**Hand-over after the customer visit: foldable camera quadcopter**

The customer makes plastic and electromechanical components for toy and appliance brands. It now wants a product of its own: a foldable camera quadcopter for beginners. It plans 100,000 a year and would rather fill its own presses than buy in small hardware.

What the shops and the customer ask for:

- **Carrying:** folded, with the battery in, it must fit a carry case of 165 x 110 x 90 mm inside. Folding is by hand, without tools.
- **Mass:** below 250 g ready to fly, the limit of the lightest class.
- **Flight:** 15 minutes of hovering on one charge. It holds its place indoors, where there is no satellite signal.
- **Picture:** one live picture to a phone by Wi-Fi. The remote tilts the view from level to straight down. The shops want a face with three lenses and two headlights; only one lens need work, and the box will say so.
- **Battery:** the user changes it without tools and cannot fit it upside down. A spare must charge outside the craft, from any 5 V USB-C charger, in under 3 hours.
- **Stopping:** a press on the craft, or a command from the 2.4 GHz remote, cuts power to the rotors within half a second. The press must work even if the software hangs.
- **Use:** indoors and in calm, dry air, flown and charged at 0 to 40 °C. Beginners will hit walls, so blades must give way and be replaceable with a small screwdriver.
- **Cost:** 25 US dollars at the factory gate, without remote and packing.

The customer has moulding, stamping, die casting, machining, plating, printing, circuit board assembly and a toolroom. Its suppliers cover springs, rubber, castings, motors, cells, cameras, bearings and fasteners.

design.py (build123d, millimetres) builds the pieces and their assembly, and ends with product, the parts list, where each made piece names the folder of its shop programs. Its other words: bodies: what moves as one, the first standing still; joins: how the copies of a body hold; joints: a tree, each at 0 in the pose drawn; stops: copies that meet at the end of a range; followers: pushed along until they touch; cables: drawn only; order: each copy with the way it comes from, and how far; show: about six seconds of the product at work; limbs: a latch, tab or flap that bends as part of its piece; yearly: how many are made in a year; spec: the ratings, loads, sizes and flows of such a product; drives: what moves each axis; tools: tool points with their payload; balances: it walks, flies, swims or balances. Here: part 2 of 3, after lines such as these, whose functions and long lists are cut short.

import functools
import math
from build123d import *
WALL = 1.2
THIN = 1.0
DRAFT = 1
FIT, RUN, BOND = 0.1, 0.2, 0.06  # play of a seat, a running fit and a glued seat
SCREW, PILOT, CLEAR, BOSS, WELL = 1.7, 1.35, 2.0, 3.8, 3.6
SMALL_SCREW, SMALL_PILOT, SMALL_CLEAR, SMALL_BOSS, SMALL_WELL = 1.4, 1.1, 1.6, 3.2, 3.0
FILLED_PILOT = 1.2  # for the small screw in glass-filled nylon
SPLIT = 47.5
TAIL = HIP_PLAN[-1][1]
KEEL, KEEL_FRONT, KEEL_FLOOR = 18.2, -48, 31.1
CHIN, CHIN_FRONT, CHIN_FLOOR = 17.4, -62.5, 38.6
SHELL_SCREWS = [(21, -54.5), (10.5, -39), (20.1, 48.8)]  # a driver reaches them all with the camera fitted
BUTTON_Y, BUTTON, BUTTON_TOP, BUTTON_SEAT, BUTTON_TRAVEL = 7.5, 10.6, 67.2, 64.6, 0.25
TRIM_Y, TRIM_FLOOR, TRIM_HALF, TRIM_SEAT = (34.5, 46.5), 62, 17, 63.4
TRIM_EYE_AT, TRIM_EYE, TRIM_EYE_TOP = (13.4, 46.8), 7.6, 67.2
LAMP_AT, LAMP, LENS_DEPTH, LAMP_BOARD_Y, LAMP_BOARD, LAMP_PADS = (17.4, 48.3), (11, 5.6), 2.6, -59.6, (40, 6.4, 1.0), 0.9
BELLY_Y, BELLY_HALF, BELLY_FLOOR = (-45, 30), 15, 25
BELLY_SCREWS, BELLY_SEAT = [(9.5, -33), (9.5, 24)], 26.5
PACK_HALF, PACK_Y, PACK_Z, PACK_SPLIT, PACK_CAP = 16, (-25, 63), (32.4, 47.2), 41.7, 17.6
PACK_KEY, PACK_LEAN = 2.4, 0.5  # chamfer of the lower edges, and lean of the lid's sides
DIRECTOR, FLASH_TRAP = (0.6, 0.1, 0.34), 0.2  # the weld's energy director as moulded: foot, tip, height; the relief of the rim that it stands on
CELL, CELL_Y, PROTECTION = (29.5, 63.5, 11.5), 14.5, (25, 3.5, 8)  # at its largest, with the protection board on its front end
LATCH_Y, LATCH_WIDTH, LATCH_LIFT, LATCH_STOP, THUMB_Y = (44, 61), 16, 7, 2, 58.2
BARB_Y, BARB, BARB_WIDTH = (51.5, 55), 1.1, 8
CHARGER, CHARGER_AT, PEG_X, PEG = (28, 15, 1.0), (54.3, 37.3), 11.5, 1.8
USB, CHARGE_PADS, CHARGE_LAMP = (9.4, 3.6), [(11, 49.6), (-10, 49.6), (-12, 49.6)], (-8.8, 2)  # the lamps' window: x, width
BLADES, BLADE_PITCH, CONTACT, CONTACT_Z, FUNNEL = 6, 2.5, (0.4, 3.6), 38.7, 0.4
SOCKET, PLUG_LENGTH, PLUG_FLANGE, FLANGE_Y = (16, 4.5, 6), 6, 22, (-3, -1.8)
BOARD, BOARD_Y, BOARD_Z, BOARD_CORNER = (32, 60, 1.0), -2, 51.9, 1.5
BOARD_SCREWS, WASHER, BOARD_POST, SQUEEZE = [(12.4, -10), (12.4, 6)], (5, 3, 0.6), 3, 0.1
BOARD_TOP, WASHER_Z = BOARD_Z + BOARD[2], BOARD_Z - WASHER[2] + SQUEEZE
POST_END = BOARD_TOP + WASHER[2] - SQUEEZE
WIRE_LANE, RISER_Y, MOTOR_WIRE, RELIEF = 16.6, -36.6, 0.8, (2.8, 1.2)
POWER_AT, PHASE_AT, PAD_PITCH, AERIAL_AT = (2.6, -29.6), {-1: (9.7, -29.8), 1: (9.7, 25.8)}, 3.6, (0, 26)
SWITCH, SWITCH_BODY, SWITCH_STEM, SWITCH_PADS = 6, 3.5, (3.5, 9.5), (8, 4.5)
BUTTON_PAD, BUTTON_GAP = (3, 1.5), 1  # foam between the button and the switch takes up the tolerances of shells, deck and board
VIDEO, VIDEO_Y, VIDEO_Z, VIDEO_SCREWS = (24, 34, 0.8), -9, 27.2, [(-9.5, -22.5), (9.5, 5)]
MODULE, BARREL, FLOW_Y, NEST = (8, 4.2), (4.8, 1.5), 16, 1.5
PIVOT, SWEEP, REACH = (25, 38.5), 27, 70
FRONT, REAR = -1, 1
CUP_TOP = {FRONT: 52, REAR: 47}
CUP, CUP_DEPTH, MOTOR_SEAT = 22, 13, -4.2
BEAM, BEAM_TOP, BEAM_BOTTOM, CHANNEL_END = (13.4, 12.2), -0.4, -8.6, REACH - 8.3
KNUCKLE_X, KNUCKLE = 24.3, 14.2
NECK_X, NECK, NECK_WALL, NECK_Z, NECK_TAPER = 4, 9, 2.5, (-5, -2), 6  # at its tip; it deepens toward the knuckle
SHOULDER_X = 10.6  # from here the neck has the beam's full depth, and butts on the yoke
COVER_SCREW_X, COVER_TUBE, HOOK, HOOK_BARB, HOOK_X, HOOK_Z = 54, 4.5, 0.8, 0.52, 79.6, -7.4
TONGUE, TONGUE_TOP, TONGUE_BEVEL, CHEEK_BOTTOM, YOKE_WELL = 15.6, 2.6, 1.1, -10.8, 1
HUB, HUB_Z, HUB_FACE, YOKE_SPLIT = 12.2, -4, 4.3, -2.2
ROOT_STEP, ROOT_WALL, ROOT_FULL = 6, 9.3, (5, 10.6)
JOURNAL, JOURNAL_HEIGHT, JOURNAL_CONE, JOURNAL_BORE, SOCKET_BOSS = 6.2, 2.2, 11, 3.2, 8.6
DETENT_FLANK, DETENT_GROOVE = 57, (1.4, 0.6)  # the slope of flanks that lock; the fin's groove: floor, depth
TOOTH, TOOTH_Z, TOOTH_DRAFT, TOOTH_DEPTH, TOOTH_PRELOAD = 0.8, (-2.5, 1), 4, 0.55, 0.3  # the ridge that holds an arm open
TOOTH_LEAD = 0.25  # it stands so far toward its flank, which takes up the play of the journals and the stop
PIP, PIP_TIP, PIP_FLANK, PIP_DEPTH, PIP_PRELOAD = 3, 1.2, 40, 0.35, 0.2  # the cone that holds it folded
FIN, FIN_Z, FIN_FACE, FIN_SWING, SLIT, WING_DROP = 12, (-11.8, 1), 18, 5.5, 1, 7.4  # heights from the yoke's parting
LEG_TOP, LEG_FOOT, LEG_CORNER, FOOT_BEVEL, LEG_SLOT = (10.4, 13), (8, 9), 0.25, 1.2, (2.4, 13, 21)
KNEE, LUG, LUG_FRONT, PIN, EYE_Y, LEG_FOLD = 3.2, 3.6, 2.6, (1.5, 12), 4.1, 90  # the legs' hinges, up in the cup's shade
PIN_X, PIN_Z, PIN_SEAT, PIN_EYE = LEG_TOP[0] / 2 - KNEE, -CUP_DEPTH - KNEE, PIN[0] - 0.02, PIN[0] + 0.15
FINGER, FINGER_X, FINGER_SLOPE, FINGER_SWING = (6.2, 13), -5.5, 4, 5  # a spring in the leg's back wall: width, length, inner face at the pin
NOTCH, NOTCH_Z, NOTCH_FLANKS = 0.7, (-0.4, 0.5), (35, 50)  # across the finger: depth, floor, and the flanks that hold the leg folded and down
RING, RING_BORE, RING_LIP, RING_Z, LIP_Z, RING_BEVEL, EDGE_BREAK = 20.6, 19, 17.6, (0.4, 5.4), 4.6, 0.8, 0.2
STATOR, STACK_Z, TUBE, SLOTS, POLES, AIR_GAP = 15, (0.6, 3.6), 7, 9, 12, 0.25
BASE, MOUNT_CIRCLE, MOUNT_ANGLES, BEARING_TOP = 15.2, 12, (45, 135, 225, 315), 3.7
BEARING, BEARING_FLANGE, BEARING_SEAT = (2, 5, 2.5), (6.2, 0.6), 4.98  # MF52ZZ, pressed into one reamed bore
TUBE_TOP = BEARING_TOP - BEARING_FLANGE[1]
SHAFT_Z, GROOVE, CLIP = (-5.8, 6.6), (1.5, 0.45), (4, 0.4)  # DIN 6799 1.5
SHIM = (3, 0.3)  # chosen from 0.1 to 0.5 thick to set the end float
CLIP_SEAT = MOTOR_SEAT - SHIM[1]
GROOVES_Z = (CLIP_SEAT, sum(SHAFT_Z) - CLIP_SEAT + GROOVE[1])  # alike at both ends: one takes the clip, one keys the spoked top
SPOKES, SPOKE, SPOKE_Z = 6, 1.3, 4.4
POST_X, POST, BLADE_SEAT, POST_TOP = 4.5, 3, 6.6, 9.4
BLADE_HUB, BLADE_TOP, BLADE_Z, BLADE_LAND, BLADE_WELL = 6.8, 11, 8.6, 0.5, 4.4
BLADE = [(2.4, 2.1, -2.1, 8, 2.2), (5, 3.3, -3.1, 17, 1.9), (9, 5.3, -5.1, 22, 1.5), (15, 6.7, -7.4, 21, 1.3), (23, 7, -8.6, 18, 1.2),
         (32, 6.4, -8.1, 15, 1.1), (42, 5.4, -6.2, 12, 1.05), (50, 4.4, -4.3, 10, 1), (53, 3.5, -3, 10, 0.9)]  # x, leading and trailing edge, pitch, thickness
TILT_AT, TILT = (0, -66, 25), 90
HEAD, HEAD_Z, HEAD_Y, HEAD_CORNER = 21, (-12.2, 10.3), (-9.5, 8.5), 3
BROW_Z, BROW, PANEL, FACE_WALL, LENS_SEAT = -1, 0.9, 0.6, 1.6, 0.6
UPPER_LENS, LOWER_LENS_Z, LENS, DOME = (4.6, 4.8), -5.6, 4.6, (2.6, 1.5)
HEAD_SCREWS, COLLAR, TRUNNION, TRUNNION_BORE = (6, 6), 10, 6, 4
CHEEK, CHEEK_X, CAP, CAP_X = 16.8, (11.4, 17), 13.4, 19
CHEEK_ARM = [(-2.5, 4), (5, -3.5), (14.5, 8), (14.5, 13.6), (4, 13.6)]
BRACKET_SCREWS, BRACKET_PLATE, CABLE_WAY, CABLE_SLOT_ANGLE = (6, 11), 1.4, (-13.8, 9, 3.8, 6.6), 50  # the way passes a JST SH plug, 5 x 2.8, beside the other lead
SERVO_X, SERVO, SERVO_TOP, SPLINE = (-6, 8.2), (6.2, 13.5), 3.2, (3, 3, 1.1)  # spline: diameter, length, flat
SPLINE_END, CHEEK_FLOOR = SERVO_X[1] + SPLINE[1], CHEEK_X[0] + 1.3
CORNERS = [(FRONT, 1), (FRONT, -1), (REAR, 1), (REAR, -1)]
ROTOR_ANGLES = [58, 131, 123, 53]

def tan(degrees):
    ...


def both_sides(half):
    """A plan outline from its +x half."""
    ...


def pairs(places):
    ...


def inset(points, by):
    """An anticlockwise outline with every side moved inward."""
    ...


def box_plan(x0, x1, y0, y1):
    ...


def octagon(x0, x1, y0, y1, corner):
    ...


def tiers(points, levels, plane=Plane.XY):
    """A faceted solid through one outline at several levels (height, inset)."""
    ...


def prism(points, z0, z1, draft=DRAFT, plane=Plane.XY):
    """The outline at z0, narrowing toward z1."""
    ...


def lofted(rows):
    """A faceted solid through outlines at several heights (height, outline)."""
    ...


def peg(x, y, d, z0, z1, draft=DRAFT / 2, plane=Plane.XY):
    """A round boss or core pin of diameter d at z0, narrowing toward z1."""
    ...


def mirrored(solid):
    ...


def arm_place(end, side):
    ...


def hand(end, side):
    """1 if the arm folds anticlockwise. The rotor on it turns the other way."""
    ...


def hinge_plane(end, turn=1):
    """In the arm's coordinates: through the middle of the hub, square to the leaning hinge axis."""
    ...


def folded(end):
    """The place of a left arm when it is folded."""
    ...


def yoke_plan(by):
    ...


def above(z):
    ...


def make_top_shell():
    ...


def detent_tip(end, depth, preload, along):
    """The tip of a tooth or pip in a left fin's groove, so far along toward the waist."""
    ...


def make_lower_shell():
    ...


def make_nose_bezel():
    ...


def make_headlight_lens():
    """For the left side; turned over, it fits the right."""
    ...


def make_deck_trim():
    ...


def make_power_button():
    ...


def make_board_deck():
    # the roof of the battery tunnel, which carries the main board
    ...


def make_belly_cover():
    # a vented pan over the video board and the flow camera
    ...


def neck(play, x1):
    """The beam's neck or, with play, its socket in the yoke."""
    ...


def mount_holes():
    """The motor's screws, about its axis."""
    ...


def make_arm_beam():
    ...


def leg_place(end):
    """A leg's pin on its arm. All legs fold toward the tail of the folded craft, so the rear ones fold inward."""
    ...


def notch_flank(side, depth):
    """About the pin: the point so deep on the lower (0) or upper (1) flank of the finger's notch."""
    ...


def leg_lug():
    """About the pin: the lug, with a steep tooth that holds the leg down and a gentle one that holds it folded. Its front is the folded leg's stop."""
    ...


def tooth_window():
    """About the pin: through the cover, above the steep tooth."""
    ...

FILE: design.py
def wire_cover(end):
    top, step, inside = BEAM_BOTTOM + WALL, REACH - CUP / 2 + 1.2, CUP / 2 - 1.1 - FIT
    half = BEAM[1] / 2 - WALL - FIT
    with BuildPart() as cover:
        with BuildSketch(Plane.XY.offset(BEAM_BOTTOM)):
            Polygon((KNUCKLE_X, -BEAM[0] / 2 + WALL + FIT), (step + WALL, -half), (step + WALL, half), (KNUCKLE_X, BEAM[0] / 2 - WALL - FIT), align=None)
            with Locations((KNUCKLE_X, 0)):
                Circle(KNUCKLE / 2 - WALL - FIT)
            with Locations((KNUCKLE_X, 0), (COVER_SCREW_X, 0)):
                Circle(CLEAR / 2, mode=Mode.SUBTRACT)
        extrude(amount=WALL)
        add(peg(KNUCKLE_X, 0, WELL + 1, BEAM_BOTTOM, BEAM_BOTTOM - 0.15, 0) - peg(KNUCKLE_X, 0, CLEAR, 0, -CUP_DEPTH, 0))  # a land for the yoke's cheek
        add(prism([(step + 0.1, -CUP_DEPTH), (step + WALL + 0.1, -CUP_DEPTH), (step + WALL, top), (step, top)], -half, half, 0, Plane.XZ))
        with BuildSketch(Plane.XY.offset(-CUP_DEPTH)):
            with Locations((REACH, 0)):
                Circle(inside)
            with Locations((step + 2.1, 0)):
                Rectangle(4, 2 * half)
            with Locations((HOOK_X + 1, 0)):
                Rectangle(2, 8, mode=Mode.SUBTRACT)
        extrude(amount=WALL)
        add(leg_place(end) * tooth_window(), mode=Mode.SUBTRACT)

        # the motor's four screws clamp these tubes to its seat, and so carry the leg; the hook only holds the cover until they are in
        for x, y in mount_holes():
            add(peg(REACH + x, y, COVER_TUBE, WALL - CUP_DEPTH, MOTOR_SEAT - WALL))
            add([peg(REACH + x, y, SMALL_WELL, -CUP_DEPTH, MOTOR_SEAT - WALL - THIN), peg(REACH + x, y, SMALL_CLEAR, -CUP_DEPTH, MOTOR_SEAT, 0)], mode=Mode.SUBTRACT)
        x = HOOK_X
        add(prism([(x - HOOK, WALL - CUP_DEPTH), (x, WALL - CUP_DEPTH), (x, HOOK_Z + 0.15), (x + HOOK_BARB, HOOK_Z + 0.15), (x + HOOK_BARB, HOOK_Z + 0.45), (x - 0.1, HOOK_Z + 1.5), (x - HOOK + 0.1, HOOK_Z + 1.5)], -1, 1, 0, Plane.XZ))
        add(leg_place(end) * leg_lug())
    return cover.part


def make_front_wire_cover():
    return wire_cover(FRONT)


def make_rear_wire_cover():
    return wire_cover(REAR)


def past_root(distance, z0, z1):
    """What lies further out than a line along the body's side, for a yoke that folds toward +Y."""
    return prism(box_plan(distance, 50, -35, 20), z0, z1, 0).rotate(Axis.Z, SWEEP)


def yoke_gap():
    """The gap between tongue and cheek, the socket of the beam's neck, the seat of its shoulder, and the wire way to the journal."""
    gap_section = prism(box_plan(-14, 14, BEAM_BOTTOM - 0.02, BEAM_TOP + 0.02), ROOT_STEP, 40, -DRAFT / 2, Plane.YZ)
    gap = gap_section & past_root(ROOT_WALL, -20, 20)
    way = prism(box_plan(-2.2, 2.2, NECK_Z[0] + 0.2, NECK_Z[1] - 0.2), -3.4, NECK_X, -DRAFT, Plane.YZ)
    seat = gap_section & prism(box_plan(-NECK / 2 - RUN - FIT, NECK / 2 + RUN + FIT, -20, 20), SHOULDER_X, 16, -DRAFT / 2, Plane.YZ)
    return gap.fuse(neck(FIT / 2, 16), way, seat)


@functools.cache
def yoke(end):
    """A yoke that folds toward +Y."""
    hinge, turn = hinge_plane(end), hand(end, 1)
    with BuildPart() as part:
        add(yoke_blank(TONGUE_TOP, TONGUE_BEVEL))
        add(yoke_blank(CHEEK_BOTTOM, 0.5))

        # inside the body the hub has faces square to the hinge axis, with a journal on each
        for way in (1, -1):
            step = past_root(ROOT_STEP, -20, 20)
            add(peg(0, 0, 40, way * HUB_FACE, way * 14, 0, hinge) - (hinge * step if end == REAR and way < 0 else step), mode=Mode.SUBTRACT)
            add(peg(0, 0, JOURNAL, way * HUB_FACE, way * (HUB_FACE + JOURNAL_HEIGHT), JOURNAL_CONE, hinge))
            x, y, _ = hinge.offset(way * (HUB_FACE + JOURNAL_HEIGHT)).origin
            add(peg(x, y, JOURNAL_BORE, HUB_Z + way / 4, HUB_Z + 10 * way, -DRAFT / 2), mode=Mode.SUBTRACT)

        # a tooth presses one flank of the fin's groove and holds the open arm on its stop; a pip presses the other when it is folded
        floor, depth = DETENT_GROOVE
        own = lambda place, at: (place.inverse() * Pos(at)).position
        x, y, _ = own(arm_place(end, 1), detent_tip(end, TOOTH_DEPTH, TOOTH_PRELOAD, (TOOTH - floor) / 2 - (depth - TOOTH_DEPTH) / tan(DETENT_FLANK) - TOOTH_LEAD))
        flare = TOOTH / 2 + 2.5 / tan(DETENT_FLANK)
        ridge = [(0, -TOOTH / 2), (2.5, -flare), (2.5, flare), (0, TOOTH / 2)]
        add(Location((x, turn * y, YOKE_SPLIT), (0, 0, SWEEP)) * tiers(ridge, [(TOOTH_Z[0], -TOOTH_Z[0] * tan(TOOTH_DRAFT)), (0, 0), (TOOTH_Z[1], TOOTH_Z[1] * tan(TOOTH_DRAFT))]))
        x, y, _ = own(folded(end), detent_tip(end, PIP_DEPTH, PIP_PRELOAD, (floor - PIP_TIP) / 2 + depth / tan(DETENT_FLANK) - PIP_DEPTH / tan(PIP_FLANK)))
        inward, cone = Plane((x, turn * y, YOKE_SPLIT), x_dir=(0, 0, 1), z_dir=(-x, -turn * y, 0)), (PIP - PIP_TIP) / 2 * tan(PIP_FLANK)
        add([peg(0, 0, PIP_TIP, 0, cone, PIP_FLANK - 90, inward), peg(0, 0, PIP, cone, cone + 1.4, 0, inward)])

        add([yoke_gap(), peg(KNUCKLE_X, 0, CLEAR, CHEEK_BOTTOM, BEAM_BOTTOM, 0), peg(KNUCKLE_X, 0, WELL, CHEEK_BOTTOM, CHEEK_BOTTOM + YOKE_WELL, 0)], mode=Mode.SUBTRACT)
    return part.part


def yoke_blank(z, bevel):
    """From the yoke's parting to its top or bottom z."""
    rise = z - YOKE_SPLIT
    draft = (abs(rise) - bevel) * tan(DRAFT)
    levels = [(YOKE_SPLIT, 0), (z - math.copysign(bevel, rise), draft), (z, draft + bevel)]
    return Solid.make_loft([Pos(Z=height) * yoke_plan(by) for height, by in levels], ruled=True)


def make_front_left_yoke():
    return yoke(FRONT)


def make_front_right_yoke():
    return mirror(yoke(FRONT), Plane.XZ)


def make_rear_left_yoke():
    return mirror(yoke(REAR), Plane.XZ)


def make_rear_right_yoke():
    return yoke(REAR)


def leg_body(end, w):
    """About the pin; the leg folds toward +X."""
    foot = KNEE - CUP_TOP[end] + CUP_DEPTH
    size = lambda a, b, by: inset(octagon(-a / 2 - PIN_X, a / 2 - PIN_X, -b / 2, b / 2, LEG_CORNER * a), by)
    return lofted([(KNEE + w, size(*LEG_TOP, w)), (foot + FOOT_BEVEL + 0.4 * w, size(*LEG_FOOT, w))] + [(foot, size(*LEG_FOOT, FOOT_BEVEL))] * (not w))


def leg_window():
    width, top, bottom = LEG_SLOT
    return prism(box_plan(-width / 2, width / 2, KNEE - bottom, KNEE - top), -1, 30, -DRAFT, Plane.YZ)


def leg_pads(end):
    """Inside the leg: a cheek round each of the pin's eyes, and the finger, which thickens toward its root."""
    foot, (width, length) = KNEE - CUP_TOP[end] + CUP_DEPTH, FINGER
    cheek = prism(box_plan(-1.8, KNEE, EYE_Y, LEG_TOP[1] / 2), KNEE, foot, -DRAFT / 2)
    root, half = FINGER_X + length * tan(FINGER_SLOPE), width / 2 + FIT
    rows = [(KNEE, FINGER_X - KNEE * tan(FINGER_SLOPE), half), (-length, root, half + RUN), (foot, root + RUN, half + 2 * RUN)]
    skin = leg_body(end, THIN / 2) - above(KNEE)
    return [pad & skin for pad in (cheek, cheek.mirror(Plane.XZ), lofted([(z, box_plan(-LEG_TOP[0], x, -y, y)) for z, x, y in rows]))]


def leg_knee():
    """Rounds the leg's top to roll under the cup, slots it for the lug, and frees the finger."""
    half, (width, length) = LEG_TOP[1] / 2 + 1, FINGER
    corner = prism(box_plan(0, KNEE + 1, -half, half), 0, KNEE + 1, 0) - peg(0, 0, 2 * KNEE, -half, half, 0, Plane.XZ)
    slot = prism(box_plan(0, KNEE + 1, -LUG / 2 - FIT, LUG / 2 + FIT), -LUG_FRONT, KNEE + 1, -DRAFT / 2)
    slit = prism(box_plan(-LEG_TOP[0], FINGER_X + 1.5, width / 2, width / 2 + SLIT), -length, KNEE + 1, -DRAFT / 4)
    tip = prism(box_plan(-LEG_TOP[0], FINGER_X + 1.5, -width / 2 - SLIT / 2, width / 2 + SLIT / 2), KNEE - 0.3, KNEE + 1, 0)
    return [corner + slot, tip.fuse(slit, slit.mirror(Plane.XZ))]


def leg_notch():
    """The notch in the finger, and the way to it through the lug's slot."""
    lower, upper = ([notch_flank(side, depth) for depth in (NOTCH, -0.3)] for side in (0, 1))
    outline = [*lower, (20, lower[1][1] - 0.3), (20, upper[1][1] + 0.3), *upper[::-1]]
    return prism(outline, -LUG / 2 - FIT, LUG / 2 + FIT, 0, Plane.XZ)


def leg(end):
    # drawn as moulded: fitted, a tooth of the lug bends the finger out by LUG_PRELOAD
    with BuildPart() as part:
        add(leg_body(end, 0) - leg_body(end, THIN))
        add(leg_pads(end))
        add([*leg_knee(), leg_notch(), peg(0, 0, PIN_EYE, -PIN[1], PIN[1], 0, Plane.XZ)], mode=Mode.SUBTRACT)
        if end == REAR:
            add(leg_window(), mode=Mode.SUBTRACT)
    return part.part


def make_front_leg():
    return leg(FRONT)


def make_rear_leg():
    return leg(REAR)


# Motors and blades


def motor_base(bore, draft):
    # a flange with four screw bosses, and a tube for the bearings and the stator
    ledge = MOTOR_SEAT + BEARING_FLANGE[1]
    with BuildPart() as base:
        add([peg(0, 0, BASE, MOTOR_SEAT, MOTOR_SEAT + THIN, 0), peg(0, 0, TUBE + 0.9, MOTOR_SEAT, STACK_Z[0], DRAFT), peg(0, 0, TUBE - BOND, STACK_Z[0], TUBE_TOP, 0)])
        with BuildSketch(Plane.XY.offset(MOTOR_SEAT + THIN)):
            with PolarLocations(MOUNT_CIRCLE / 2 - 0.8, len(MOUNT_ANGLES), MOUNT_ANGLES[0]):
                SlotOverall(SMALL_WELL + 1.6, SMALL_WELL)
        extrude(amount=2.4, taper=DRAFT)
        lead_ins = [peg(0, 0, BEARING[1] + 2 * EDGE_BREAK, z, z + way, 45) for z, way in ((ledge, 1), (TUBE_TOP, -1))]
        add([peg(0, 0, BEARING_FLANGE[0] + RUN, MOTOR_SEAT, ledge, 0), peg(0, 0, bore, ledge, TUBE_TOP, draft), *lead_ins], mode=Mode.SUBTRACT)
        with Locations(*mount_holes()):
            Hole(FILLED_PILOT / 2)
    return base.part


def make_motor_base():
    return motor_base(BEARING_SEAT, 0)


def make_stator_stack():
    with BuildPart() as stack:
        with BuildSketch(Plane.XY.offset(STACK_Z[0])):
            Circle(STATOR / 2)
            Circle(STATOR / 2 - 0.6, mode=Mode.SUBTRACT)
            with PolarLocations(STATOR / 2, SLOTS, 180 / SLOTS):
                Rectangle(2, 1, mode=Mode.SUBTRACT)
            with PolarLocations(STATOR / 2 - 2, SLOTS):
                Rectangle(3.2, 1.2)
            Circle(TUBE / 2 + 0.7)
            Circle(TUBE / 2, mode=Mode.SUBTRACT)
        extrude(amount=STACK_Z[1] - STACK_Z[0])
    return stack.part


def make_stator_winding():
    height, middle = STACK_Z[1] - STACK_Z[0], sum(STACK_Z) / 2
    with BuildPart() as winding:
        for tooth in range(SLOTS):
            with BuildSketch(Plane.YZ.rotated((0, 0, tooth * 360 / SLOTS)).offset(TUBE / 2 + 0.9)):
                with Locations((0, middle)):
                    RectangleRounded(2.8, height + 1.1, 0.8)
                    Rectangle(1.2, height, mode=Mode.SUBTRACT)
            extrude(amount=2.2)
        with BuildSketch(Plane.XY.offset(STACK_Z[0] - 0.9)):  # the links from coil to coil
            Circle(TUBE / 2 + 1.6)
            Circle(TUBE / 2 + 0.6, mode=Mode.SUBTRACT)
        extrude(amount=0.6)
        with Locations((-TUBE / 2 - 1.3, 0, STACK_Z[0] - 2.1)):  # the three leads' joint
            Box(1, 3.4, 3)
    return winding.part


def make_rotor_magnets():
    inner, outer = STATOR / 2 + AIR_GAP, RING_BORE / 2 - 0.02
    with BuildPart() as magnets:
        with BuildSketch(Plane.XY.offset(STACK_Z[0])):
            Circle(outer)
            Circle(inner, mode=Mode.SUBTRACT)
            with PolarLocations(inner + 0.2, POLES):
                Rectangle(2, 0.7, mode=Mode.SUBTRACT)
        extrude(amount=STACK_Z[1] - STACK_Z[0])
    return magnets.part


def make_motor_ring():
    outer, bore, lip, (bottom, top) = RING / 2, RING_BORE / 2, RING_LIP / 2, RING_Z
    with BuildPart() as ring:
        with BuildSketch(Plane.XZ):
            Polygon((bore + EDGE_BREAK, bottom), (outer, bottom), (outer, top - RING_BEVEL), (outer - RING_BEVEL, top), (lip, top), (lip, LIP_Z), (bore, LIP_Z), (bore, bottom + EDGE_BREAK), align=None)
        revolve(axis=Axis.Z)
    return ring.part


def make_spoked_top():
    inner = RING_LIP / 2 - 0.95
    with BuildPart() as top:
        with BuildSketch(Plane.XZ):
            Polygon((inner, STACK_Z[1]), (RING_BORE / 2 - 0.02, STACK_Z[1]), (RING_BORE / 2 - 0.02, LIP_Z - 0.2), (RING_BORE / 2 - 0.22, LIP_Z), (RING_LIP / 2 - 0.03, LIP_Z), (RING_LIP / 2 - 0.03, RING_Z[1]), (inner, RING_Z[1]), align=None)
        revolve(axis=Axis.Z)
        with BuildSketch(Plane.XY.offset(SPOKE_Z)):
            with PolarLocations(RING_LIP / 4 - 0.2, SPOKES):
                Rectangle(RING_LIP / 2 - 0.4, SPOKE)
            Circle(3.2)
        extrude(amount=RING_Z[1] - SPOKE_Z)
        with BuildSketch(Plane.XY.offset(SPOKE_Z)):
            with Locations((POST_X, 0), (-POST_X, 0)):
                Circle(2.6)
            Circle(2.3)
            Rectangle(2 * POST_X, 2.4)
        extrude(amount=BLADE_SEAT - SPOKE_Z)
        add(peg(0, 0, 2.9, BEARING_TOP, SPOKE_Z, -40))
        add([peg(x, 0, POST, BLADE_SEAT, POST_TOP, 0) for x in (POST_X, -POST_X)])
        add([make_motor_shaft(), peg(0, 0, BEARING[0], SHAFT_Z[1] - EDGE_BREAK, SHAFT_Z[1], 0), *[peg(x, 0, FILLED_PILOT, SPOKE_Z, POST_TOP, 0) for x in (POST_X, -POST_X)]], mode=Mode.SUBTRACT)
    return top.part


def make_motor_shaft():
    # ground, with a groove near each end
    with BuildPart() as shaft:
        add(peg(0, 0, BEARING[0], *SHAFT_Z, 0))
        chamfer(shaft.edges().filter_by(GeomType.CIRCLE), EDGE_BREAK)
        with BuildSketch(*[Plane.XY.offset(z - GROOVE[1]) for z in GROOVES_Z]):
            Circle(BEARING[0])
            Circle(GROOVE[0] / 2, mode=Mode.SUBTRACT)
        extrude(amount=GROOVE[1], mode=Mode.SUBTRACT)
    return shaft.part


def bearing_ring(outer):
    bore, outside, width = BEARING
    pitch = (bore + outside) / 4
    with BuildPart() as ring:
        with BuildSketch(Plane.XZ):
            inner, rim = (pitch + 0.25, outside / 2) if outer else (bore / 2, pitch - 0.25)
            Polygon(*box_plan(inner, rim, 0, width), align=None)
            if outer:
                Polygon(*box_plan(inner, BEARING_FLANGE[0] / 2, 0, BEARING_FLANGE[1]), align=None)
            with Locations((pitch, width / 2)):
                Circle(0.42 if outer else 0.4, mode=Mode.SUBTRACT if outer else Mode.ADD)
        revolve(axis=Axis.Z)
    return ring.part


def make_bearing_outer_ring():
    return bearing_ring(True)


def make_bearing_inner_ring():
    return bearing_ring(False)


def make_shaft_shim():
    with BuildPart() as shim:
        with BuildSketch():
            Circle(SHIM[0] / 2)
            Circle((BEARING[0] + FIT) / 2, mode=Mode.SUBTRACT)
        extrude(amount=SHIM[1])
    return shim.part


def make_shaft_clip():
    with BuildPart() as clip:
        with BuildSketch():
            Circle(CLIP[0] / 2)
            Circle(GROOVE[0] / 2, mode=Mode.SUBTRACT)
            Polygon((0, -0.62), (0.7, -0.62), (2.2, -1), (2.2, 1), (0.7, 0.62), (0, 0.62), align=None, mode=Mode.SUBTRACT)
        extrude(amount=CLIP[1])
    return clip.part


def blade_line(row, share):
    """A point of a section's middle line, from the trailing edge (0) to the leading edge (1)."""
    x, lead, trail, pitch, _ = row
    y = trail + (lead - trail) * share
    return Vector(x, y, BLADE_Z + y * tan(pitch) + 0.16 * (lead - trail - 4.2) * share * (1 - share))


@functools.cache
def blade():
    """About its hinge, for a rotor that turns anticlockwise."""
    sections, land = [], Vector(0, 0, BLADE_LAND / 2)
    for row in BLADE:
        trail, middle, lead, half = blade_line(row, 0), blade_line(row, 0.55), blade_line(row, 1), Vector(0, 0, row[4] / 2)
        sections.append(Wire([Edge.make_three_point_arc(trail + land, middle + half, lead + land), Edge.make_line(lead + land, lead - land),
                              Edge.make_three_point_arc(lead - land, middle - half, trail - land), Edge.make_line(trail - land, trail + land)]))
    with BuildPart() as part:
        add(peg(0, 0, BLADE_HUB, BLADE_SEAT, BLADE_TOP, 0))
        chamfer(part.edges().group_by(Axis.Z)[-1], 0.3)
        add(Solid.make_loft(sections))
        add([peg(0, 0, POST + RUN, BLADE_SEAT, BLADE_TOP, 0), peg(0, 0, BLADE_WELL, POST_TOP - RUN, BLADE_TOP, 0)], mode=Mode.SUBTRACT)
    return part.part


def make_anticlockwise_blade():
    return blade()


def make_clockwise_blade():
    return mirror(blade(), Plane.XZ)


# Camera: built about the tilt axis. On Plane.XZ heights run toward the nose.


def head_plan(w, bottom=HEAD_Z[0]):
    return inset(octagon(-HEAD / 2, HEAD / 2, bottom, HEAD_Z[1], HEAD_CORNER - 0.6), w)


def head_front_body(w):
    face = -HEAD_Y[0] - 1.6 * w
    return tiers(head_plan(w), [(-w, 0), (face - 0.6, 0.3), (face, 0.9 - 0.3 * w)], Plane.XZ)


def head_back_body(w):
    plan = head_plan(w)
    rear = inset(octagon(-HEAD / 2 + 0.6, HEAD / 2 - 0.6, HEAD_Z[0] + 3.6 - 0.4 * w, HEAD_Z[1] - 2.4 + 0.4 * w, HEAD_CORNER - 0.6), w)
    rows = [(-w, plan), (4.6 - 0.3 * w, inset(plan, 0.15)), (HEAD_Y[1] - w, rear)]
    return Solid.make_loft([Wire.make_polygon([(x, y, z) for x, z in points]) for y, points in rows], ruled=True)


def head_collars(way):
    """Half collars on both sides, and the bore that the trunnions run in."""
    collars = [peg(0, 0, COLLAR, side * (HEAD / 2 - 0.8), side * (CHEEK_X[0] - 2 * FIT), 0, Plane.YZ) for side in (1, -1)]
    half = prism(box_plan(-20, 20, -20, 20), 0, -way * 20, 0, Plane.XZ)
    return [collar & half for collar in collars], peg(0, 0, TRUNNION + 2 * FIT, -CAP_X, CAP_X, 0, Plane.YZ)


def servo_ribs(way, depth):
    """Ribs that cradle the servo's case, with a stop for its end and a notch for the camera's lead."""
    bottom, floor = SERVO_TOP - SERVO[1], HEAD_Z[0] + 0.6
    ribs = [prism(box_plan(x - 0.6, x + 0.6, floor, HEAD_SCREWS[1] - 1), -way * 0.4, -way * depth, -DRAFT / 2, Plane.XZ) for x in (SERVO_X[0] + 0.6, HEAD_SCREWS[0])]
    stop = prism(box_plan(SERVO_X[0] - WALL, SERVO_X[0] + 0.3, floor, bottom + 2.4), -way * 0.4, -way * depth, -DRAFT / 2, Plane.XZ)
    case = prism(box_plan(SERVO_X[0] - 0.02, SERVO_X[1] + 1, bottom - 0.02, SERVO_TOP + 0.02), -SERVO[0] / 2, SERVO[0] / 2, 0, Plane.XZ)
    notch = prism(box_plan(SERVO_X[0] - 0.5, 0, LOWER_LENS_Z - 1.4, LOWER_LENS_Z + 1.4), 0, depth, DRAFT / 2, Plane.XZ)
    return [rib.cut(case, notch) for rib in (ribs[0] + stop, ribs[1])]


def module_nest(wall):
    """A rib above the camera module and two below it, which keep its picture level."""
    half = MODULE[0] / 2
    above_it, below_it = LOWER_LENS_Z + half + BOND / 2, LOWER_LENS_Z - half - BOND / 2
    plans = [box_plan(-half + 0.5, half - 0.5, above_it, above_it + WALL), *[box_plan(x - WALL / 2, x + WALL / 2, HEAD_Z[0], below_it) for x in (half - 1.5, 1.5 - half)]]
    return [prism(plan, wall + 0.3, wall - NEST, DRAFT / 2, Plane.XZ) for plan in plans]

def make_head_front():
    face, brow = -HEAD_Y[0], -HEAD_Y[0] + BROW
    inside = face - 1.6 * THIN
    collars, bore = head_collars(-1)
    with BuildPart() as head:
        add(head_front_body(0))
        add(tiers(head_plan(0.15, BROW_Z), [(face - 2.5, 0.3), (face - 1.5, 0.15), (brow - 0.5, 0.2), (brow, 0.7)], Plane.XZ))
        add(head_front_body(THIN), mode=Mode.SUBTRACT)
        add(collars)
        add([rib & head_front_body(THIN / 2) for rib in servo_ribs(-1, face)])
        add([rib & head_front_body(THIN / 2) for rib in module_nest(inside)])
        add([peg(x, z, SMALL_BOSS, 0, inside + 0.3, -DRAFT / 2, Plane.XZ) for x, z in pairs([HEAD_SCREWS])])

        # the upper panel with a pad round each dummy lens, and the lower panel with its slot
        add(prism(head_plan(1.5, BROW_Z - 0.3), brow, brow - BROW, 10, Plane.XZ), mode=Mode.SUBTRACT)
        with BuildSketch(Plane.XZ.offset(brow - BROW)):
            with Locations(*pairs([UPPER_LENS])):
                RectangleRounded(7.2, 7, 1.4)
        extrude(amount=PANEL, taper=10)
        add(prism(octagon(-7.6, 7.6, LOWER_LENS_Z - 3.4, LOWER_LENS_Z + 3.7, 0.6), face, face - PANEL, 20, Plane.XZ), mode=Mode.SUBTRACT)
        with BuildSketch(Plane.XZ.offset(face)):
            with Locations((0, HEAD_Z[0] + 2)):
                SlotOverall(11, 1.1)
        extrude(amount=-PANEL, mode=Mode.SUBTRACT)
        with Locations((0, -1.6, HEAD_Z[1])):
            Box(5, 3.2, 0.6)

        holes = [peg(x, z, LENS + 0.05, brow, face - LENS_SEAT, 0, Plane.XZ) for x, z in pairs([UPPER_LENS])]
        holes += [peg(x, z, SMALL_PILOT, 0, 6, 0, Plane.XZ) for x, z in pairs([HEAD_SCREWS])]
        add([*holes, bore, peg(0, LOWER_LENS_Z, BARREL[0] + FIT, inside - 1, brow, 0, Plane.XZ)], mode=Mode.SUBTRACT)
    return head.part


def make_head_back():
    collars, bore = head_collars(1)
    with BuildPart() as head:
        add(head_back_body(0) - head_back_body(THIN))
        add(collars)
        inner = servo_ribs(1, HEAD_Y[1]) + [peg(x, z, SMALL_WELL + 2, 0, -HEAD_Y[1], -DRAFT / 2, Plane.XZ) for x, z in pairs([HEAD_SCREWS])]
        add([feature & head_back_body(THIN / 2) for feature in inner])
        for x, z in pairs([HEAD_SCREWS]):
            add([peg(x, z, SMALL_WELL, -WALL, -12, -DRAFT / 2, Plane.XZ), peg(x, z, SMALL_CLEAR, 1, -2, 0, Plane.XZ)], mode=Mode.SUBTRACT)
        add(bore, mode=Mode.SUBTRACT)
    return head.part


def make_dummy_lens():
    with BuildPart() as lens:
        add(peg(0, 0, LENS, 0, WALL, 0))
        add(peg(0, 0, LENS - 0.6, WALL, THIN, 45), mode=Mode.SUBTRACT)
        add(Solid.make_sphere(DOME[0], Plane((0, 0, DOME[1] - DOME[0]), x_dir=(0, 0, -1), z_dir=(0, 1, 0))) & peg(0, 0, LENS, THIN / 2, DOME[1] + 1, 0))
    return lens.part


def cheek(w, x0, x1, draft=DRAFT):
    """The cheek and its arm, w smaller all round at x0."""
    return peg(0, 0, CHEEK - 2 * w, x0, x1, draft, Plane.YZ) + prism(inset(CHEEK_ARM, w), x0, x1, draft, Plane.YZ)


def bracket_gap():
    return prism(box_plan(-CHEEK_X[0], CHEEK_X[0], -10, 16), CHIN_FLOOR - TILT_AT[2] - BRACKET_PLATE, -30, -DRAFT / 2)


def make_camera_bracket():
    top = CHIN_FLOOR - TILT_AT[2]
    with BuildPart() as bracket:
        add(mirrored(cheek(0, 0, CHEEK_X[1], DRAFT / 2)))
        chamfer([e for e in bracket.edges().filter_by(GeomType.CIRCLE) if abs(e.center().X) > CHEEK_X[1] - FIT], 0.4)
        add([bracket_gap(), *mirrored(cheek(WALL + 0.1, CHEEK_FLOOR, CHEEK_X[1], -DRAFT / 2)), peg(0, 0, TRUNNION + 0.05, -CAP_X, CAP_X, 0, Plane.YZ)], mode=Mode.SUBTRACT)
        add([peg(x, y, CLEAR, top - 2, top + 1, 0) for x, y in pairs([BRACKET_SCREWS])], mode=Mode.SUBTRACT)
        add(prism(box_plan(CABLE_WAY[1] - CABLE_WAY[3] / 2, CABLE_WAY[1] + CABLE_WAY[3] / 2, top - 3, top + 1), -CHEEK_FLOOR, -CAP_X, -DRAFT, Plane.YZ), mode=Mode.SUBTRACT)
    return bracket.part


def cheek_cap(inner):
    """The left cap: a lid in the cheek, a raised disc, and a trunnion that reaches in to x = inner."""
    lid = CHEEK_X[1] - WALL
    with BuildPart() as cap:
        add([cheek(WALL + 0.12, lid, CHEEK_X[1], 0), peg(0, 0, CAP, CHEEK_X[1], CAP_X, 2, Plane.YZ)])
        chamfer(cap.edges().group_by(Axis.X)[-1], 0.5)
        add(peg(0, 0, CAP - 2.2, lid, CAP_X - THIN, 2, Plane.YZ), mode=Mode.SUBTRACT)
        add([peg(0, 0, TRUNNION + 1, CHEEK_FLOOR, CAP_X - 0.5, -DRAFT / 2, Plane.YZ), peg(0, 0, TRUNNION, inner, CHEEK_FLOOR, 0, Plane.YZ)])
        chamfer(cap.edges().group_by(Axis.X)[0], 0.3)
    return cap.part


def spline(grow, x0, x1):
    return peg(0, 0, SPLINE[0] + 2 * grow, x0, x1, 0, Plane.YZ) - prism(box_plan(-3, 3, SPLINE[2] + grow, 3), x0, x1, 0, Plane.YZ)


def make_drive_cap():
    with BuildPart() as cap:
        add(cheek_cap(SERVO_X[1] + 0.4))
        add([spline(0.02, SERVO_X[1], SPLINE_END), peg(0, 0, SMALL_CLEAR - 0.2, SERVO_X[1], CAP_X, 0, Plane.YZ), peg(0, 0, 2.2, SPLINE_END + THIN, CAP_X, -DRAFT / 2, Plane.YZ)], mode=Mode.SUBTRACT)
    return cap.part


def make_cable_cap():
    inner = HEAD / 2 - THIN
    with BuildPart() as cap:
        add(cheek_cap(inner))
        slot = prism(box_plan(0, TRUNNION - 1.8, -1.2, 1.2), inner, CAP_X - THIN, DRAFT / 2, Plane.YZ).rotate(Axis.X, CABLE_SLOT_ANGLE)
        add([peg(0, 0, TRUNNION_BORE, inner, CAP_X - THIN, DRAFT / 2, Plane.YZ), slot], mode=Mode.SUBTRACT)
        mirror(about=Plane.YZ, mode=Mode.REPLACE)
    return cap.part


def make_servo_case():
    with BuildPart() as case:
        add(prism(box_plan(-SERVO[0] / 2, SERVO[0] / 2, SERVO_TOP - SERVO[1], SERVO_TOP), *SERVO_X, 0, Plane.YZ))
        fillet(case.edges().filter_by(Axis.X), 0.6)
        add(peg(0, 0, SPLINE[0] + 0.05, SERVO_X[1] - 3, SERVO_X[1], 0, Plane.YZ), mode=Mode.SUBTRACT)
    return case.part


def make_servo_output():
    with BuildPart() as output:
        add([peg(0, 0, SPLINE[0], SERVO_X[1] - 3, SERVO_X[1], 0, Plane.YZ), spline(0, SERVO_X[1], SPLINE_END)])
        add(peg(0, 0, 1.2, SPLINE_END - 4, SPLINE_END, 0, Plane.YZ), mode=Mode.SUBTRACT)
    return output.part


def camera_module():
    """The lens looks along +Z from the shoulder at z = 0."""
    with BuildPart() as module:
        Box(MODULE[0], MODULE[0], MODULE[1], align=(Align.CENTER, Align.CENTER, Align.MAX))
        add(peg(0, 0, BARREL[0], 0, BARREL[1] - 0.5, 0))
        add(peg(0, 0, BARREL[0] - 1, BARREL[1] - 0.5, 0.5, 45), mode=Mode.SUBTRACT)
        with Locations((0, 0, -1.1)):
            Sphere(2)
    return module.part


def make_camera_module():
    return camera_module()


def make_flow_camera():
    return camera_module()




def pack_body(w, z):
    """From the joint of the case to its top or bottom z. The lid's sides lean clear of the detent fins; the tray's lower edges are chamfered for the key."""
    way, draft = math.copysign(1, z - PACK_SPLIT), tan(DRAFT / 2)
    sides = [(z - w, PACK_LEAN)] if way > 0 else [(z + PACK_KEY + 0.4 * w, 0.06), (z + w, 0.06 + PACK_KEY - 0.6 * w)]
    rear = PACK_Y[1] - w if w else TAIL + 3
    plan = lambda by, ends: octagon(by + w - PACK_HALF, PACK_HALF - w - by, PACK_Y[0] + w + ends, rear - ends, 1.2 - 0.3 * w)
    body = lofted([(height, plan(by, (height - PACK_SPLIT) * way * draft)) for height, by in [(PACK_SPLIT - way * w, 0), *sides]])
    cap = both_sides([(PACK_CAP, TAIL + FIT), (PACK_CAP, PACK_Y[1] - 2), (PACK_CAP - 2, PACK_Y[1])])
    return body if w else body + prism(cap, PACK_SPLIT, z, DRAFT / 2)


def make_battery_tray():
    bottom, floor, (y, seat) = PACK_Z[0], PACK_Z[0] + THIN, CHARGER_AT
    with BuildPart() as tray:
        add(pack_body(0, bottom) - pack_body(THIN, bottom))
        add([peg(x, y, PEG + 1.4, floor, seat) for x in (PEG_X, -PEG_X)])
        add([peg(x, y, PEG, seat, PACK_SPLIT - 1, 0) for x in (PEG_X, -PEG_X)])
        add(prism(box_plan(-SOCKET[0] / 2 - WALL, SOCKET[0] / 2 + WALL, PACK_Y[0] + 0.5, PACK_Y[0] + SOCKET[1] + WALL), floor, PACK_SPLIT, DRAFT / 2))
        add([socket_room(), *tail_notches()], mode=Mode.SUBTRACT)

        # the latch: a tongue in the floor with a barb and a thumb pad
        with BuildSketch(Plane.XY.offset(bottom)):
            Polygon(*box_plan(-LATCH_WIDTH / 2 - SLIT, LATCH_WIDTH / 2 + SLIT, LATCH_Y[0], LATCH_Y[1] + 0.8), align=None)
            Polygon(*box_plan(-LATCH_WIDTH / 2, LATCH_WIDTH / 2, LATCH_Y[0] - 1, LATCH_Y[1]), align=None, mode=Mode.SUBTRACT)
        extrude(amount=THIN, mode=Mode.SUBTRACT)
        with BuildSketch(Plane.YZ):
            Polygon((BARB_Y[0], bottom), (BARB_Y[1] - 0.6, bottom - BARB), (BARB_Y[1], bottom - BARB), (BARB_Y[1], bottom), align=None)
            Polygon(*box_plan(THUMB_Y + 1, LATCH_Y[1], bottom - 1.4, bottom), align=None)
        extrude(amount=BARB_WIDTH / 2, both=True)
        add(prism(box_plan(-2, 2, THUMB_Y, THUMB_Y + THIN), floor, seat - LATCH_STOP))  # meets the charge board before a thumb can overbend the tongue
    return tray.part


def socket_room():
    """The nest of the battery's socket, open to the front for the blades and to the rear for the leads."""
    z0, z1 = CONTACT_Z - SOCKET[2] / 2, PACK_SPLIT + 1
    nest = prism(box_plan(-SOCKET[0] / 2 - 0.05, SOCKET[0] / 2 + 0.05, PACK_Y[0] + THIN - 0.05, PACK_Y[0] + SOCKET[1] + 0.05), z0, z1, -DRAFT / 2)
    under = prism(box_plan(-SOCKET[0] / 2 + 0.9, SOCKET[0] / 2 - 0.9, PACK_Y[0] + THIN + 0.1, PACK_Y[0] + SOCKET[1] + 2), PACK_Z[0] + THIN, z0, -DRAFT / 2)
    return nest.fuse(under, prism(box_plan(-SOCKET[0] / 2 + 0.75, SOCKET[0] / 2 - 0.75, PACK_Y[0] - 1, PACK_Y[0] + SOCKET[1] + 2), z0, z1, -DRAFT / 2))


def tail_notches():
    """For a USB-C receptacle, 8.94 x 3.26, and for the charge lamps beside it."""
    return [prism(box_plan(x - width / 2, x + width / 2, PACK_Y[1] - 2, PACK_Y[1] + 1), PACK_SPLIT - USB[1], PACK_SPLIT + 1, -DRAFT) for x, width in ((0, USB[0]), CHARGE_LAMP)]


def weld_seams(foot, tip, height):
    """Strips along the lid's rim: its relief, or the energy director."""
    x, front, rear, z = PACK_HALF - THIN / 2, PACK_Y[0] + THIN / 2, PACK_Y[1] - THIN / 2, PACK_SPLIT + FLASH_TRAP
    nest, lamp = SOCKET[0] / 2 + 0.5, CHARGE_LAMP[1] / 2 - CHARGE_LAMP[0] + 0.5
    plans = [lambda w: box_plan(x - w, x + w, front + 4, TAIL), lambda w: box_plan(nest, x - 1.5, front - w, front + w), lambda w: box_plan(lamp, x - 1.5, rear - w, rear + w)]
    return [half for plan in plans for half in mirrored(lofted([(z, plan(foot / 2)), (z - height, plan(tip / 2))]))]


def make_battery_lid():
    roof, (y, seat) = PACK_Z[1] - THIN, CHARGER_AT
    with BuildPart() as lid:
        add(pack_body(0, PACK_Z[1]) - pack_body(THIN, PACK_Z[1]))
        add([peg(x, y, PEG + 2, seat + CHARGER[2], roof, -DRAFT / 2) for x in (PEG_X, -PEG_X)])
        add([peg(x, y, PEG + 0.05, seat, roof - 1, 0) for x in (PEG_X, -PEG_X)], mode=Mode.SUBTRACT)
        add(mirrored(prism(box_plan(4, 5, PACK_Y[0] + 0.5, PACK_Y[0] + SOCKET[1]), PACK_SPLIT, roof, -DRAFT / 2)))

        # the ultrasonic weld melts the director down until the lid's corners meet the tray
        add(weld_seams(THIN + 2 * RUN, THIN + 2 * RUN, 2 * FLASH_TRAP), mode=Mode.SUBTRACT)
        add([ridge & above(PACK_SPLIT) for ridge in weld_seams(*DIRECTOR)])

        # with the two pegs, a tab in each front corner locates the lid on the tray
        x, y = PACK_HALF - THIN - BOND, PACK_Y[0] + 3
        add(mirrored(prism(box_plan(x - 2, x, y, y + THIN), PACK_SPLIT, PACK_SPLIT - 1.5, 4 * DRAFT)))
        add(mirrored(prism(box_plan(x - 2, PACK_HALF, y, y + THIN), PACK_SPLIT, roof, -DRAFT / 2) & pack_body(THIN / 2, PACK_Z[1])))
    return lid.part


def make_cell():
    width, length, height = CELL
    with BuildPart() as cell:
        with Locations((0, PROTECTION[1] / 2)):
            Box(width, length - PROTECTION[1], height, align=(Align.CENTER, Align.CENTER, Align.MIN))
        fillet(cell.edges().filter_by(Axis.Y), 4)
        fillet(cell.faces().sort_by(Axis.Y)[-1].edges(), 3)
        with Locations((0, (PROTECTION[1] - length) / 2, height / 2)):
            Box(*PROTECTION)
    return cell.part


def contacts(levels, taller=0.0):
    """The six blades, or their slots, through levels (y, thinner by so much a side)."""
    half, high = CONTACT[0] / 2, CONTACT[1] / 2 + taller
    return [tiers(box_plan(x - half, x + half, -high, high), [(-y, by) for y, by in levels], Plane.XZ) for x in [(k - (BLADES - 1) / 2) * BLADE_PITCH for k in range(BLADES)]]


def make_battery_socket():
    with BuildPart() as socket:
        add([prism(box_plan(-SOCKET[0] / 2, SOCKET[0] / 2, THIN, SOCKET[1]), -SOCKET[2] / 2, SOCKET[2] / 2, 0), prism(box_plan(-SOCKET[0] / 2 + 0.8, SOCKET[0] / 2 - 0.8, 0, THIN), -SOCKET[2] / 2, SOCKET[2] / 2, 0)])
        add(contacts([(0, -FUNNEL), (2 * FUNNEL, -0.02), (3.6, -0.02)], RUN), mode=Mode.SUBTRACT)
    return socket.part


def make_battery_plug():
    with BuildPart() as plug:
        add(prism(box_plan(-SOCKET[0] / 2, SOCKET[0] / 2, -PLUG_LENGTH, -FIT), -SOCKET[2] / 2, SOCKET[2] / 2, 0))
        add(prism(box_plan(-PLUG_FLANGE / 2, PLUG_FLANGE / 2, *FLANGE_Y), KEEL_FLOOR + WALL - CONTACT_Z, SPLIT - CONTACT_Z, 0))
        add(contacts([(-1, 0), (2.8, 0), (3.2, 0.12)]))
    return plug.part




def board(size, corner, holes, hole):
    with BuildPart() as part:
        with BuildSketch():
            RectangleRounded(*size[:2], corner)
            if holes:
                with Locations(*holes):
                    Circle(hole / 2, mode=Mode.SUBTRACT)
        extrude(amount=size[2])
    return part.part


def make_main_board():
    return board(BOARD, BOARD_CORNER, [(x, y - BOARD_Y) for x, y in pairs(BOARD_SCREWS)], BOARD_POST + RUN)


def make_light_board():
    return board(LAMP_BOARD, BOARD_CORNER, [], 0)


def make_charge_board():
    return board(CHARGER, BOARD_CORNER, pairs([(PEG_X, 0)]), PEG + FIT)


def make_video_board():
    with BuildPart() as video:
        add(board(VIDEO, BOARD_CORNER, [(x, y - VIDEO_Y) for x, y in VIDEO_SCREWS], SMALL_CLEAR))
        with Locations((0, 0, VIDEO[2])):
            Box(14, 16, 2, align=(Align.CENTER, Align.CENTER, Align.MIN))  # the radio's shield
            with Locations((0, VIDEO[1] / 2 - 2), (0, 2 - VIDEO[1] / 2)):
                Box(11, 4, 2, align=(Align.CENTER, Align.CENTER, Align.MIN))  # sockets
    return video.part


def make_switch_body():
    side, span = SWITCH / 2, SWITCH_PADS[0] / 2 + 0.5
    with BuildPart() as body:
        add([prism(box_plan(-side, side, -side, side), 0, SWITCH_BODY - 0.4, 0), prism(inset(box_plan(-side, side, -side, side), 0.15), SWITCH_BODY - 0.4, SWITCH_BODY, 0)])
        with Locations((0, 0, SWITCH_BODY + 0.1)):
            with GridLocations(0.76 * SWITCH, 0.76 * SWITCH, 2, 2):
                Cylinder(0.07 * SWITCH, 0.2)
        add(peg(0, 0, SWITCH_STEM[0] + 2 * FIT, SWITCH_BODY - 1.3, SWITCH_BODY, 0), mode=Mode.SUBTRACT)
        for y in (-SWITCH_PADS[1] / 2, SWITCH_PADS[1] / 2):
            with BuildSketch(Plane.XZ.offset(y)):
                Polygon((side - 0.3, 1), (side + 0.4, 1), (side + 0.4, 0), (span, 0), (span, 0.3), (side + 0.7, 0.3), (side + 0.7, 1.3), (side - 0.3, 1.3), align=None)
                mirror(about=Plane.YZ)
            extrude(amount=0.35, both=True)
    return body.part


def make_switch_stem():
    with BuildPart() as stem:
        add(peg(0, 0, SWITCH_STEM[0], SWITCH_BODY - 0.8, SWITCH_STEM[1], 0))
        chamfer(stem.edges().group_by(Axis.Z)[-1], 0.15)
    return stem.part


def make_button_pad():
    with BuildPart() as pad:
        Cylinder(BUTTON_PAD[0] / 2, BUTTON_PAD[1], align=(Align.CENTER, Align.CENTER, Align.MIN))
    return pad.part


def make_wire_relief():
    """Over a row of three motor wires, where they leave the board."""
    with BuildPart() as relief:
        with BuildSketch():
            SlotOverall(2 * PAD_PITCH + RELIEF[0], RELIEF[0])
        extrude(amount=RELIEF[1])
        fillet(relief.edges().group_by(Axis.Z)[-1], 0.6)
        with GridLocations(PAD_PITCH, 0, 3, 1):
            Hole(MOTOR_WIRE / 2 + FIT)
    return relief.part


def make_soft_washer():
    with BuildPart() as washer:
        with BuildSketch():
            Circle(WASHER[0] / 2)
            Circle(WASHER[1] / 2, mode=Mode.SUBTRACT)
        extrude(amount=WASHER[2])
    return washer.part


def make_leg_pin():
    with BuildPart() as pin:
        add(peg(0, 0, PIN[0], 0, PIN[1], 0))
        chamfer(pin.edges().filter_by(GeomType.CIRCLE), EDGE_BREAK)
        with BuildSketch(Plane.XY.offset(PIN[1] / 3)):
            with PolarLocations(PIN[0] / 2, 3):
                Rectangle(0.25, 0.25, rotation=45)
        extrude(amount=PIN[1] / 3, mode=Mode.SUBTRACT)
    return pin.part


def screw(d, length, head, height, point=True):
    """A pan head with a cross recess."""
    tip = [(0, -length), (0.15, -length), (d / 2, 0.8 * d - length)] if point else [(0, -length), (d / 2, -length)]
    with BuildPart() as part:
        with BuildSketch(Plane.XZ):
            Polygon(*tip, (d / 2, 0), (head / 2, 0), (head / 2, 0.58 * height), (0.35 * head, height), (0, height), align=None)
        revolve(axis=Axis.Z)
        with BuildSketch(Plane.XY.offset(height)):
            Rectangle(1.1 * d, 0.25 * d)
            Rectangle(0.25 * d, 1.1 * d)
        extrude(amount=-0.6 * height, mode=Mode.SUBTRACT)
    return part.part


def make_shell_screw():
    return screw(SCREW, 6, 3.2, 1.4)


def make_cover_screw():
    return screw(SCREW, 5, 3.2, 1.4)


def make_small_screw():
    return screw(SMALL_SCREW, 4, 2.7, 1.15)


def make_motor_screw():
    return screw(SMALL_SCREW, 5, 2.7, 1.15)


def make_washer_screw():
    return screw(SMALL_SCREW, 4, 4, 1.1)


def make_servo_screw():
    return screw(1.2, 4, 1.8, 0.8, point=False)


# Places of the copies

ARMS = [arm_place(*corner) for corner in CORNERS]
HANDS = [hand(*corner) for corner in CORNERS]
MOTORS = [arm * Pos(REACH, 0) for arm in ARMS]
ROTORS = [Location(motor.position, (0, 0, angle)) for motor, angle in zip(MOTORS, ROTOR_ANGLES)]
BLADE_PLACES = [(k, rotor * Rot(Z=turn) * Pos(POST_X, 0)) for k, rotor in enumerate(ROTORS) for turn in (0, 180)]
LEGS = [arm * leg_place(end) for arm, (end, _) in zip(ARMS, CORNERS)]
BEARINGS = [motor * place for motor in MOTORS for place in (Pos(Z=MOTOR_SEAT), Pos(Z=BEARING_TOP) * Rot(X=180))]
CAMERA = Pos(*TILT_AT)
UPWARD, TO_NOSE, TO_TAIL = Rot(X=180), Rot(X=90), Rot(X=-90)
CELL_Z = PACK_Z[0] + THIN

if __name__ == "__main__":
    beam, front_cover, rear_cover, pin = make_arm_beam(), make_front_wire_cover(), make_rear_wire_cover(), make_leg_pin()
    base, stack, winding, magnets = make_motor_base(), make_stator_stack(), make_stator_winding(), make_rotor_magnets()
    ring, top, shaft, shim, clip = make_motor_ring(), make_spoked_top(), make_motor_shaft(), make_shaft_shim(), make_shaft_clip()
    outer, inner, front_leg, rear_leg = make_bearing_outer_ring(), make_bearing_inner_ring(), make_front_leg(), make_rear_leg()
    clockwise, anticlockwise = make_clockwise_blade(), make_anticlockwise_blade()
    lamp, lens, washer, relief = make_headlight_lens(), make_dummy_lens(), make_soft_washer(), make_wire_relief()
    long_screw, short_screw, small_screw = make_shell_screw(), make_cover_screw(), make_small_screw()
    washer_screw, motor_screw = make_washer_screw(), make_motor_screw()
    assembly = Compound(children=[
        Location() * make_lower_shell(),  # Lower shell-1
        Location() * make_top_shell(),  # Top shell-1
        Location() * make_nose_bezel(),  # Nose bezel-1
        Location() * lamp,  # Headlight lens-1
        Location((0, 0, 2 * LAMP_AT[1]), (0, 180, 0)) * lamp,  # Headlight lens-2
        Pos(0, LAMP_BOARD_Y, LAMP_AT[1]) * TO_NOSE * make_light_board(),  # Light board-1
        Location() * make_deck_trim(),  # Deck trim-1
        Pos(0, BUTTON_Y, BUTTON_SEAT) * make_power_button(),  # Power button-1
        Location() * make_board_deck(),  # Board deck-1
        Pos(0, BOARD_Y, BOARD_Z) * make_main_board(),  # Main board-1
        *[Pos(x, y, z) * washer for z in (WASHER_Z, BOARD_TOP) for x, y in pairs(BOARD_SCREWS)],  # Soft washer
        Pos(0, BUTTON_Y, BOARD_TOP) * make_switch_body(),  # Switch body-1
        Pos(0, BUTTON_Y, BOARD_TOP) * make_switch_stem(),  # Switch stem-1
        Pos(0, BUTTON_Y, BOARD_TOP + SWITCH_STEM[1]) * make_button_pad(),  # Button pad-1
        *[Pos(x, y, BOARD_TOP) * relief for x, y in pairs(PHASE_AT.values())],  # Wire strain relief
        Pos(0, PACK_Y[0], CONTACT_Z) * make_battery_plug(),  # Battery plug-1
        Location() * make_belly_cover(),  # Belly cover-1
        Pos(0, VIDEO_Y, VIDEO_Z) * make_video_board(),  # Video board-1
        Location() * make_battery_tray(),  # Battery tray-1
        Location() * make_battery_lid(),  # Battery lid-1
        Pos(0, CELL_Y, CELL_Z) * make_cell(),  # Cell-1
        Pos(0, PACK_Y[0], CONTACT_Z) * make_battery_socket(),  # Battery socket-1
        Pos(0, *CHARGER_AT) * make_charge_board(),  # Charge board-1
        CAMERA * make_camera_bracket(),  # Camera bracket-1
        CAMERA * make_drive_cap(),  # Drive cap-1
        CAMERA * make_cable_cap(),  # Cable cap-1
        CAMERA * make_head_front(),  # Head front-1
        CAMERA * make_head_back(),  # Head back-1
        *[CAMERA * Pos(x, HEAD_Y[0] + LENS_SEAT, z) * TO_NOSE * lens for x, z in pairs([UPPER_LENS])],  # Dummy lens
        CAMERA * Pos(0, HEAD_Y[0] + FACE_WALL, LOWER_LENS_Z) * TO_NOSE * make_camera_module(),  # Camera module-1
        Pos(0, FLOW_Y, BELLY_FLOOR + THIN) * UPWARD * make_flow_camera(),  # Flow camera-1
        CAMERA * make_servo_case(),  # Servo case-1
        CAMERA * make_servo_output(),  # Servo output-1
        CAMERA * Location((SPLINE_END + THIN, 0, 0), (0, 90, 0)) * make_servo_screw(),  # Servo screw-1
        ARMS[0] * make_front_left_yoke(),  # Front left yoke-1
        ARMS[1] * make_front_right_yoke(),  # Front right yoke-1
        ARMS[2] * make_rear_left_yoke(),  # Rear left yoke-1
        ARMS[3] * make_rear_right_yoke(),  # Rear right yoke-1
        *[arm * beam for arm in ARMS],  # Arm beam
        *[arm * front_cover for arm in ARMS[:2]],  # Front wire cover
        *[arm * rear_cover for arm in ARMS[2:]],  # Rear wire cover
        *[place * front_leg for place in LEGS[:2]],  # Front leg
        *[place * rear_leg for place in LEGS[2:]],  # Rear leg
        *[place * Pos(0, PIN[1] / 2) * TO_NOSE * pin for place in LEGS],  # Leg pin
        *[motor * base for motor in MOTORS],  # Motor base
        *[motor * stack for motor in MOTORS],  # Stator stack
        *[motor * winding for motor in MOTORS],  # Stator winding
        *[place * outer for place in BEARINGS],  # Bearing outer ring
        *[place * inner for place in BEARINGS],  # Bearing inner ring
        *[rotor * magnets for rotor in ROTORS],  # Rotor magnets
        *[rotor * ring for rotor in ROTORS],  # Motor ring
        *[rotor * top for rotor in ROTORS],  # Spoked top
        *[rotor * shaft for rotor in ROTORS],  # Motor shaft
        *[motor * Pos(Z=CLIP_SEAT) * shim for motor in MOTORS],  # Shaft shim
        *[motor * Pos(Z=CLIP_SEAT - GROOVE[1]) * clip for motor in MOTORS],  # Shaft clip
        *[place * clockwise for k, place in BLADE_PLACES if HANDS[k] > 0],  # Clockwise blade
        *[place * anticlockwise for k, place in BLADE_PLACES if HANDS[k] < 0],  # Anticlockwise blade
        *[place * Pos(Z=POST_TOP) * washer_screw for _, place in BLADE_PLACES],  # Blade screw
        *[Pos(x, y, SPLIT - WALL) * UPWARD * long_screw for x, y in pairs(SHELL_SCREWS)],  # Shell screw
        *[arm * Pos(KNUCKLE_X, 0, CHEEK_BOTTOM + YOKE_WELL) * UPWARD * long_screw for arm in ARMS],  # Yoke screw
        *[arm * Pos(COVER_SCREW_X, 0, BEAM_BOTTOM) * UPWARD * short_screw for arm in ARMS],  # Cover screw
        *[Pos(x, y, POST_END) * washer_screw for x, y in pairs(BOARD_SCREWS)],  # Board screw
        *[Pos(x, y, TRIM_SEAT) * short_screw for x, y in pairs([TRIM_EYE_AT])],  # Trim screw
        *[Pos(x, y, BELLY_SEAT) * UPWARD * short_screw for x, y in pairs(BELLY_SCREWS)],  # Belly screw
        *[Pos(x, TILT_AT[1] + y, CHIN_FLOOR - BRACKET_PLATE) * UPWARD * short_screw for x, y in pairs([BRACKET_SCREWS])],  # Bracket screw
        *[motor * Pos(x, y, MOTOR_SEAT - WALL - THIN) * UPWARD * motor_screw for motor in MOTORS for x, y in mount_holes()],  # Motor screw
        *[CAMERA * Pos(x, WALL, z) * TO_TAIL * small_screw for x, z in pairs([HEAD_SCREWS])],  # Head screw
        *[Pos(x, y, VIDEO_Z) * UPWARD * small_screw for x, y in VIDEO_SCREWS],  # Video screw
    ])


# The product

BLACK, DARK, STEEL = "#232325 plastic", "#161617 plastic", "blackened steel"
CORNER_NAMES = ["front left", "front right", "rear left", "rear right"]
YOKES = [f"{name.capitalize()} yoke-1" for name in CORNER_NAMES]
LEG_NAMES, COVER_NAMES = ([f"{end} {piece}-{n}" for end in ("Front", "Rear") for n in (1, 2)] for piece in ("leg", "wire cover"))
BLADE_NAMES = [f"{'Clockwise' if HANDS[k] > 0 else 'Anticlockwise'} blade-{2 * (k // 2) + n}" for k in range(4) for n in (1, 2)]
MOTOR = "frameless outrunner motor 1503, 9 slots, 12 poles, 4000 KV, 3.7 V 15 W"
TILT_SERVO = "hobby servo 2 g, plastic gears 200:1, potentiometer, 3.7 V 0.6 W, 0.015 N m"
TACT = "tactile switch 6 x 6 x 9.5, surface mount, 1.6 N"
BALL_BEARING = "flanged ball bearing MF52ZZ, shielded and greased, 2 x 5 x 2.5"
HERE = Location()
UP, DOWN, AHEAD, ASTERN = [0, 0, 1], [0, 0, -1], [0, -1, 0], [0, 1, 0]


def copies(piece, count, first=1):
    return [f"{piece}-{n}" for n in range(first, first + count)]


def point(place, x=0.0, y=0.0, z=0.0):
    return [round(v, 3) for v in (place * Pos(x, y, z)).position]


def way(place, x=0.0, y=0.0, z=0.0):
    return [round(v, 5) for v in ((place * Pos(x, y, z)).position - place.position).normalized()]


def put(what, side=None, travel=0):
    return {"put": [what] if isinstance(what, str) else what, **({"from": side, "travel": travel} if side else {})}


def moulded(name, material="ABS", finish=BLACK):
    return {name: {"folder": name.lower().replace(" ", "_"), "material": material, "finish": finish}}


def bought(name, sold_as, material, finish, grams, **more):
    return {name: {"bought": sold_as, "material": material, "finish": finish, "grams": grams, **more}}


PIECES = {}
for name in ("Lower shell", "Top shell", "Nose bezel", "Power button", "Board deck", "Belly cover", "Battery tray", "Battery lid", *[name[:-2] for name in YOKES]):
    PIECES |= moulded(name)
for name in ("Deck trim", "Camera bracket", "Drive cap", "Cable cap", "Head front", "Head back", "Arm beam", "Front wire cover", "Rear wire cover", "Front leg", "Rear leg"):
    PIECES |= moulded(name, finish=DARK)
for name in ("Motor base", "Spoked top"):
    PIECES |= moulded(name, "PA6-GF30", DARK)
for name in ("Clockwise blade", "Anticlockwise blade"):
    PIECES |= moulded(name, "PP")
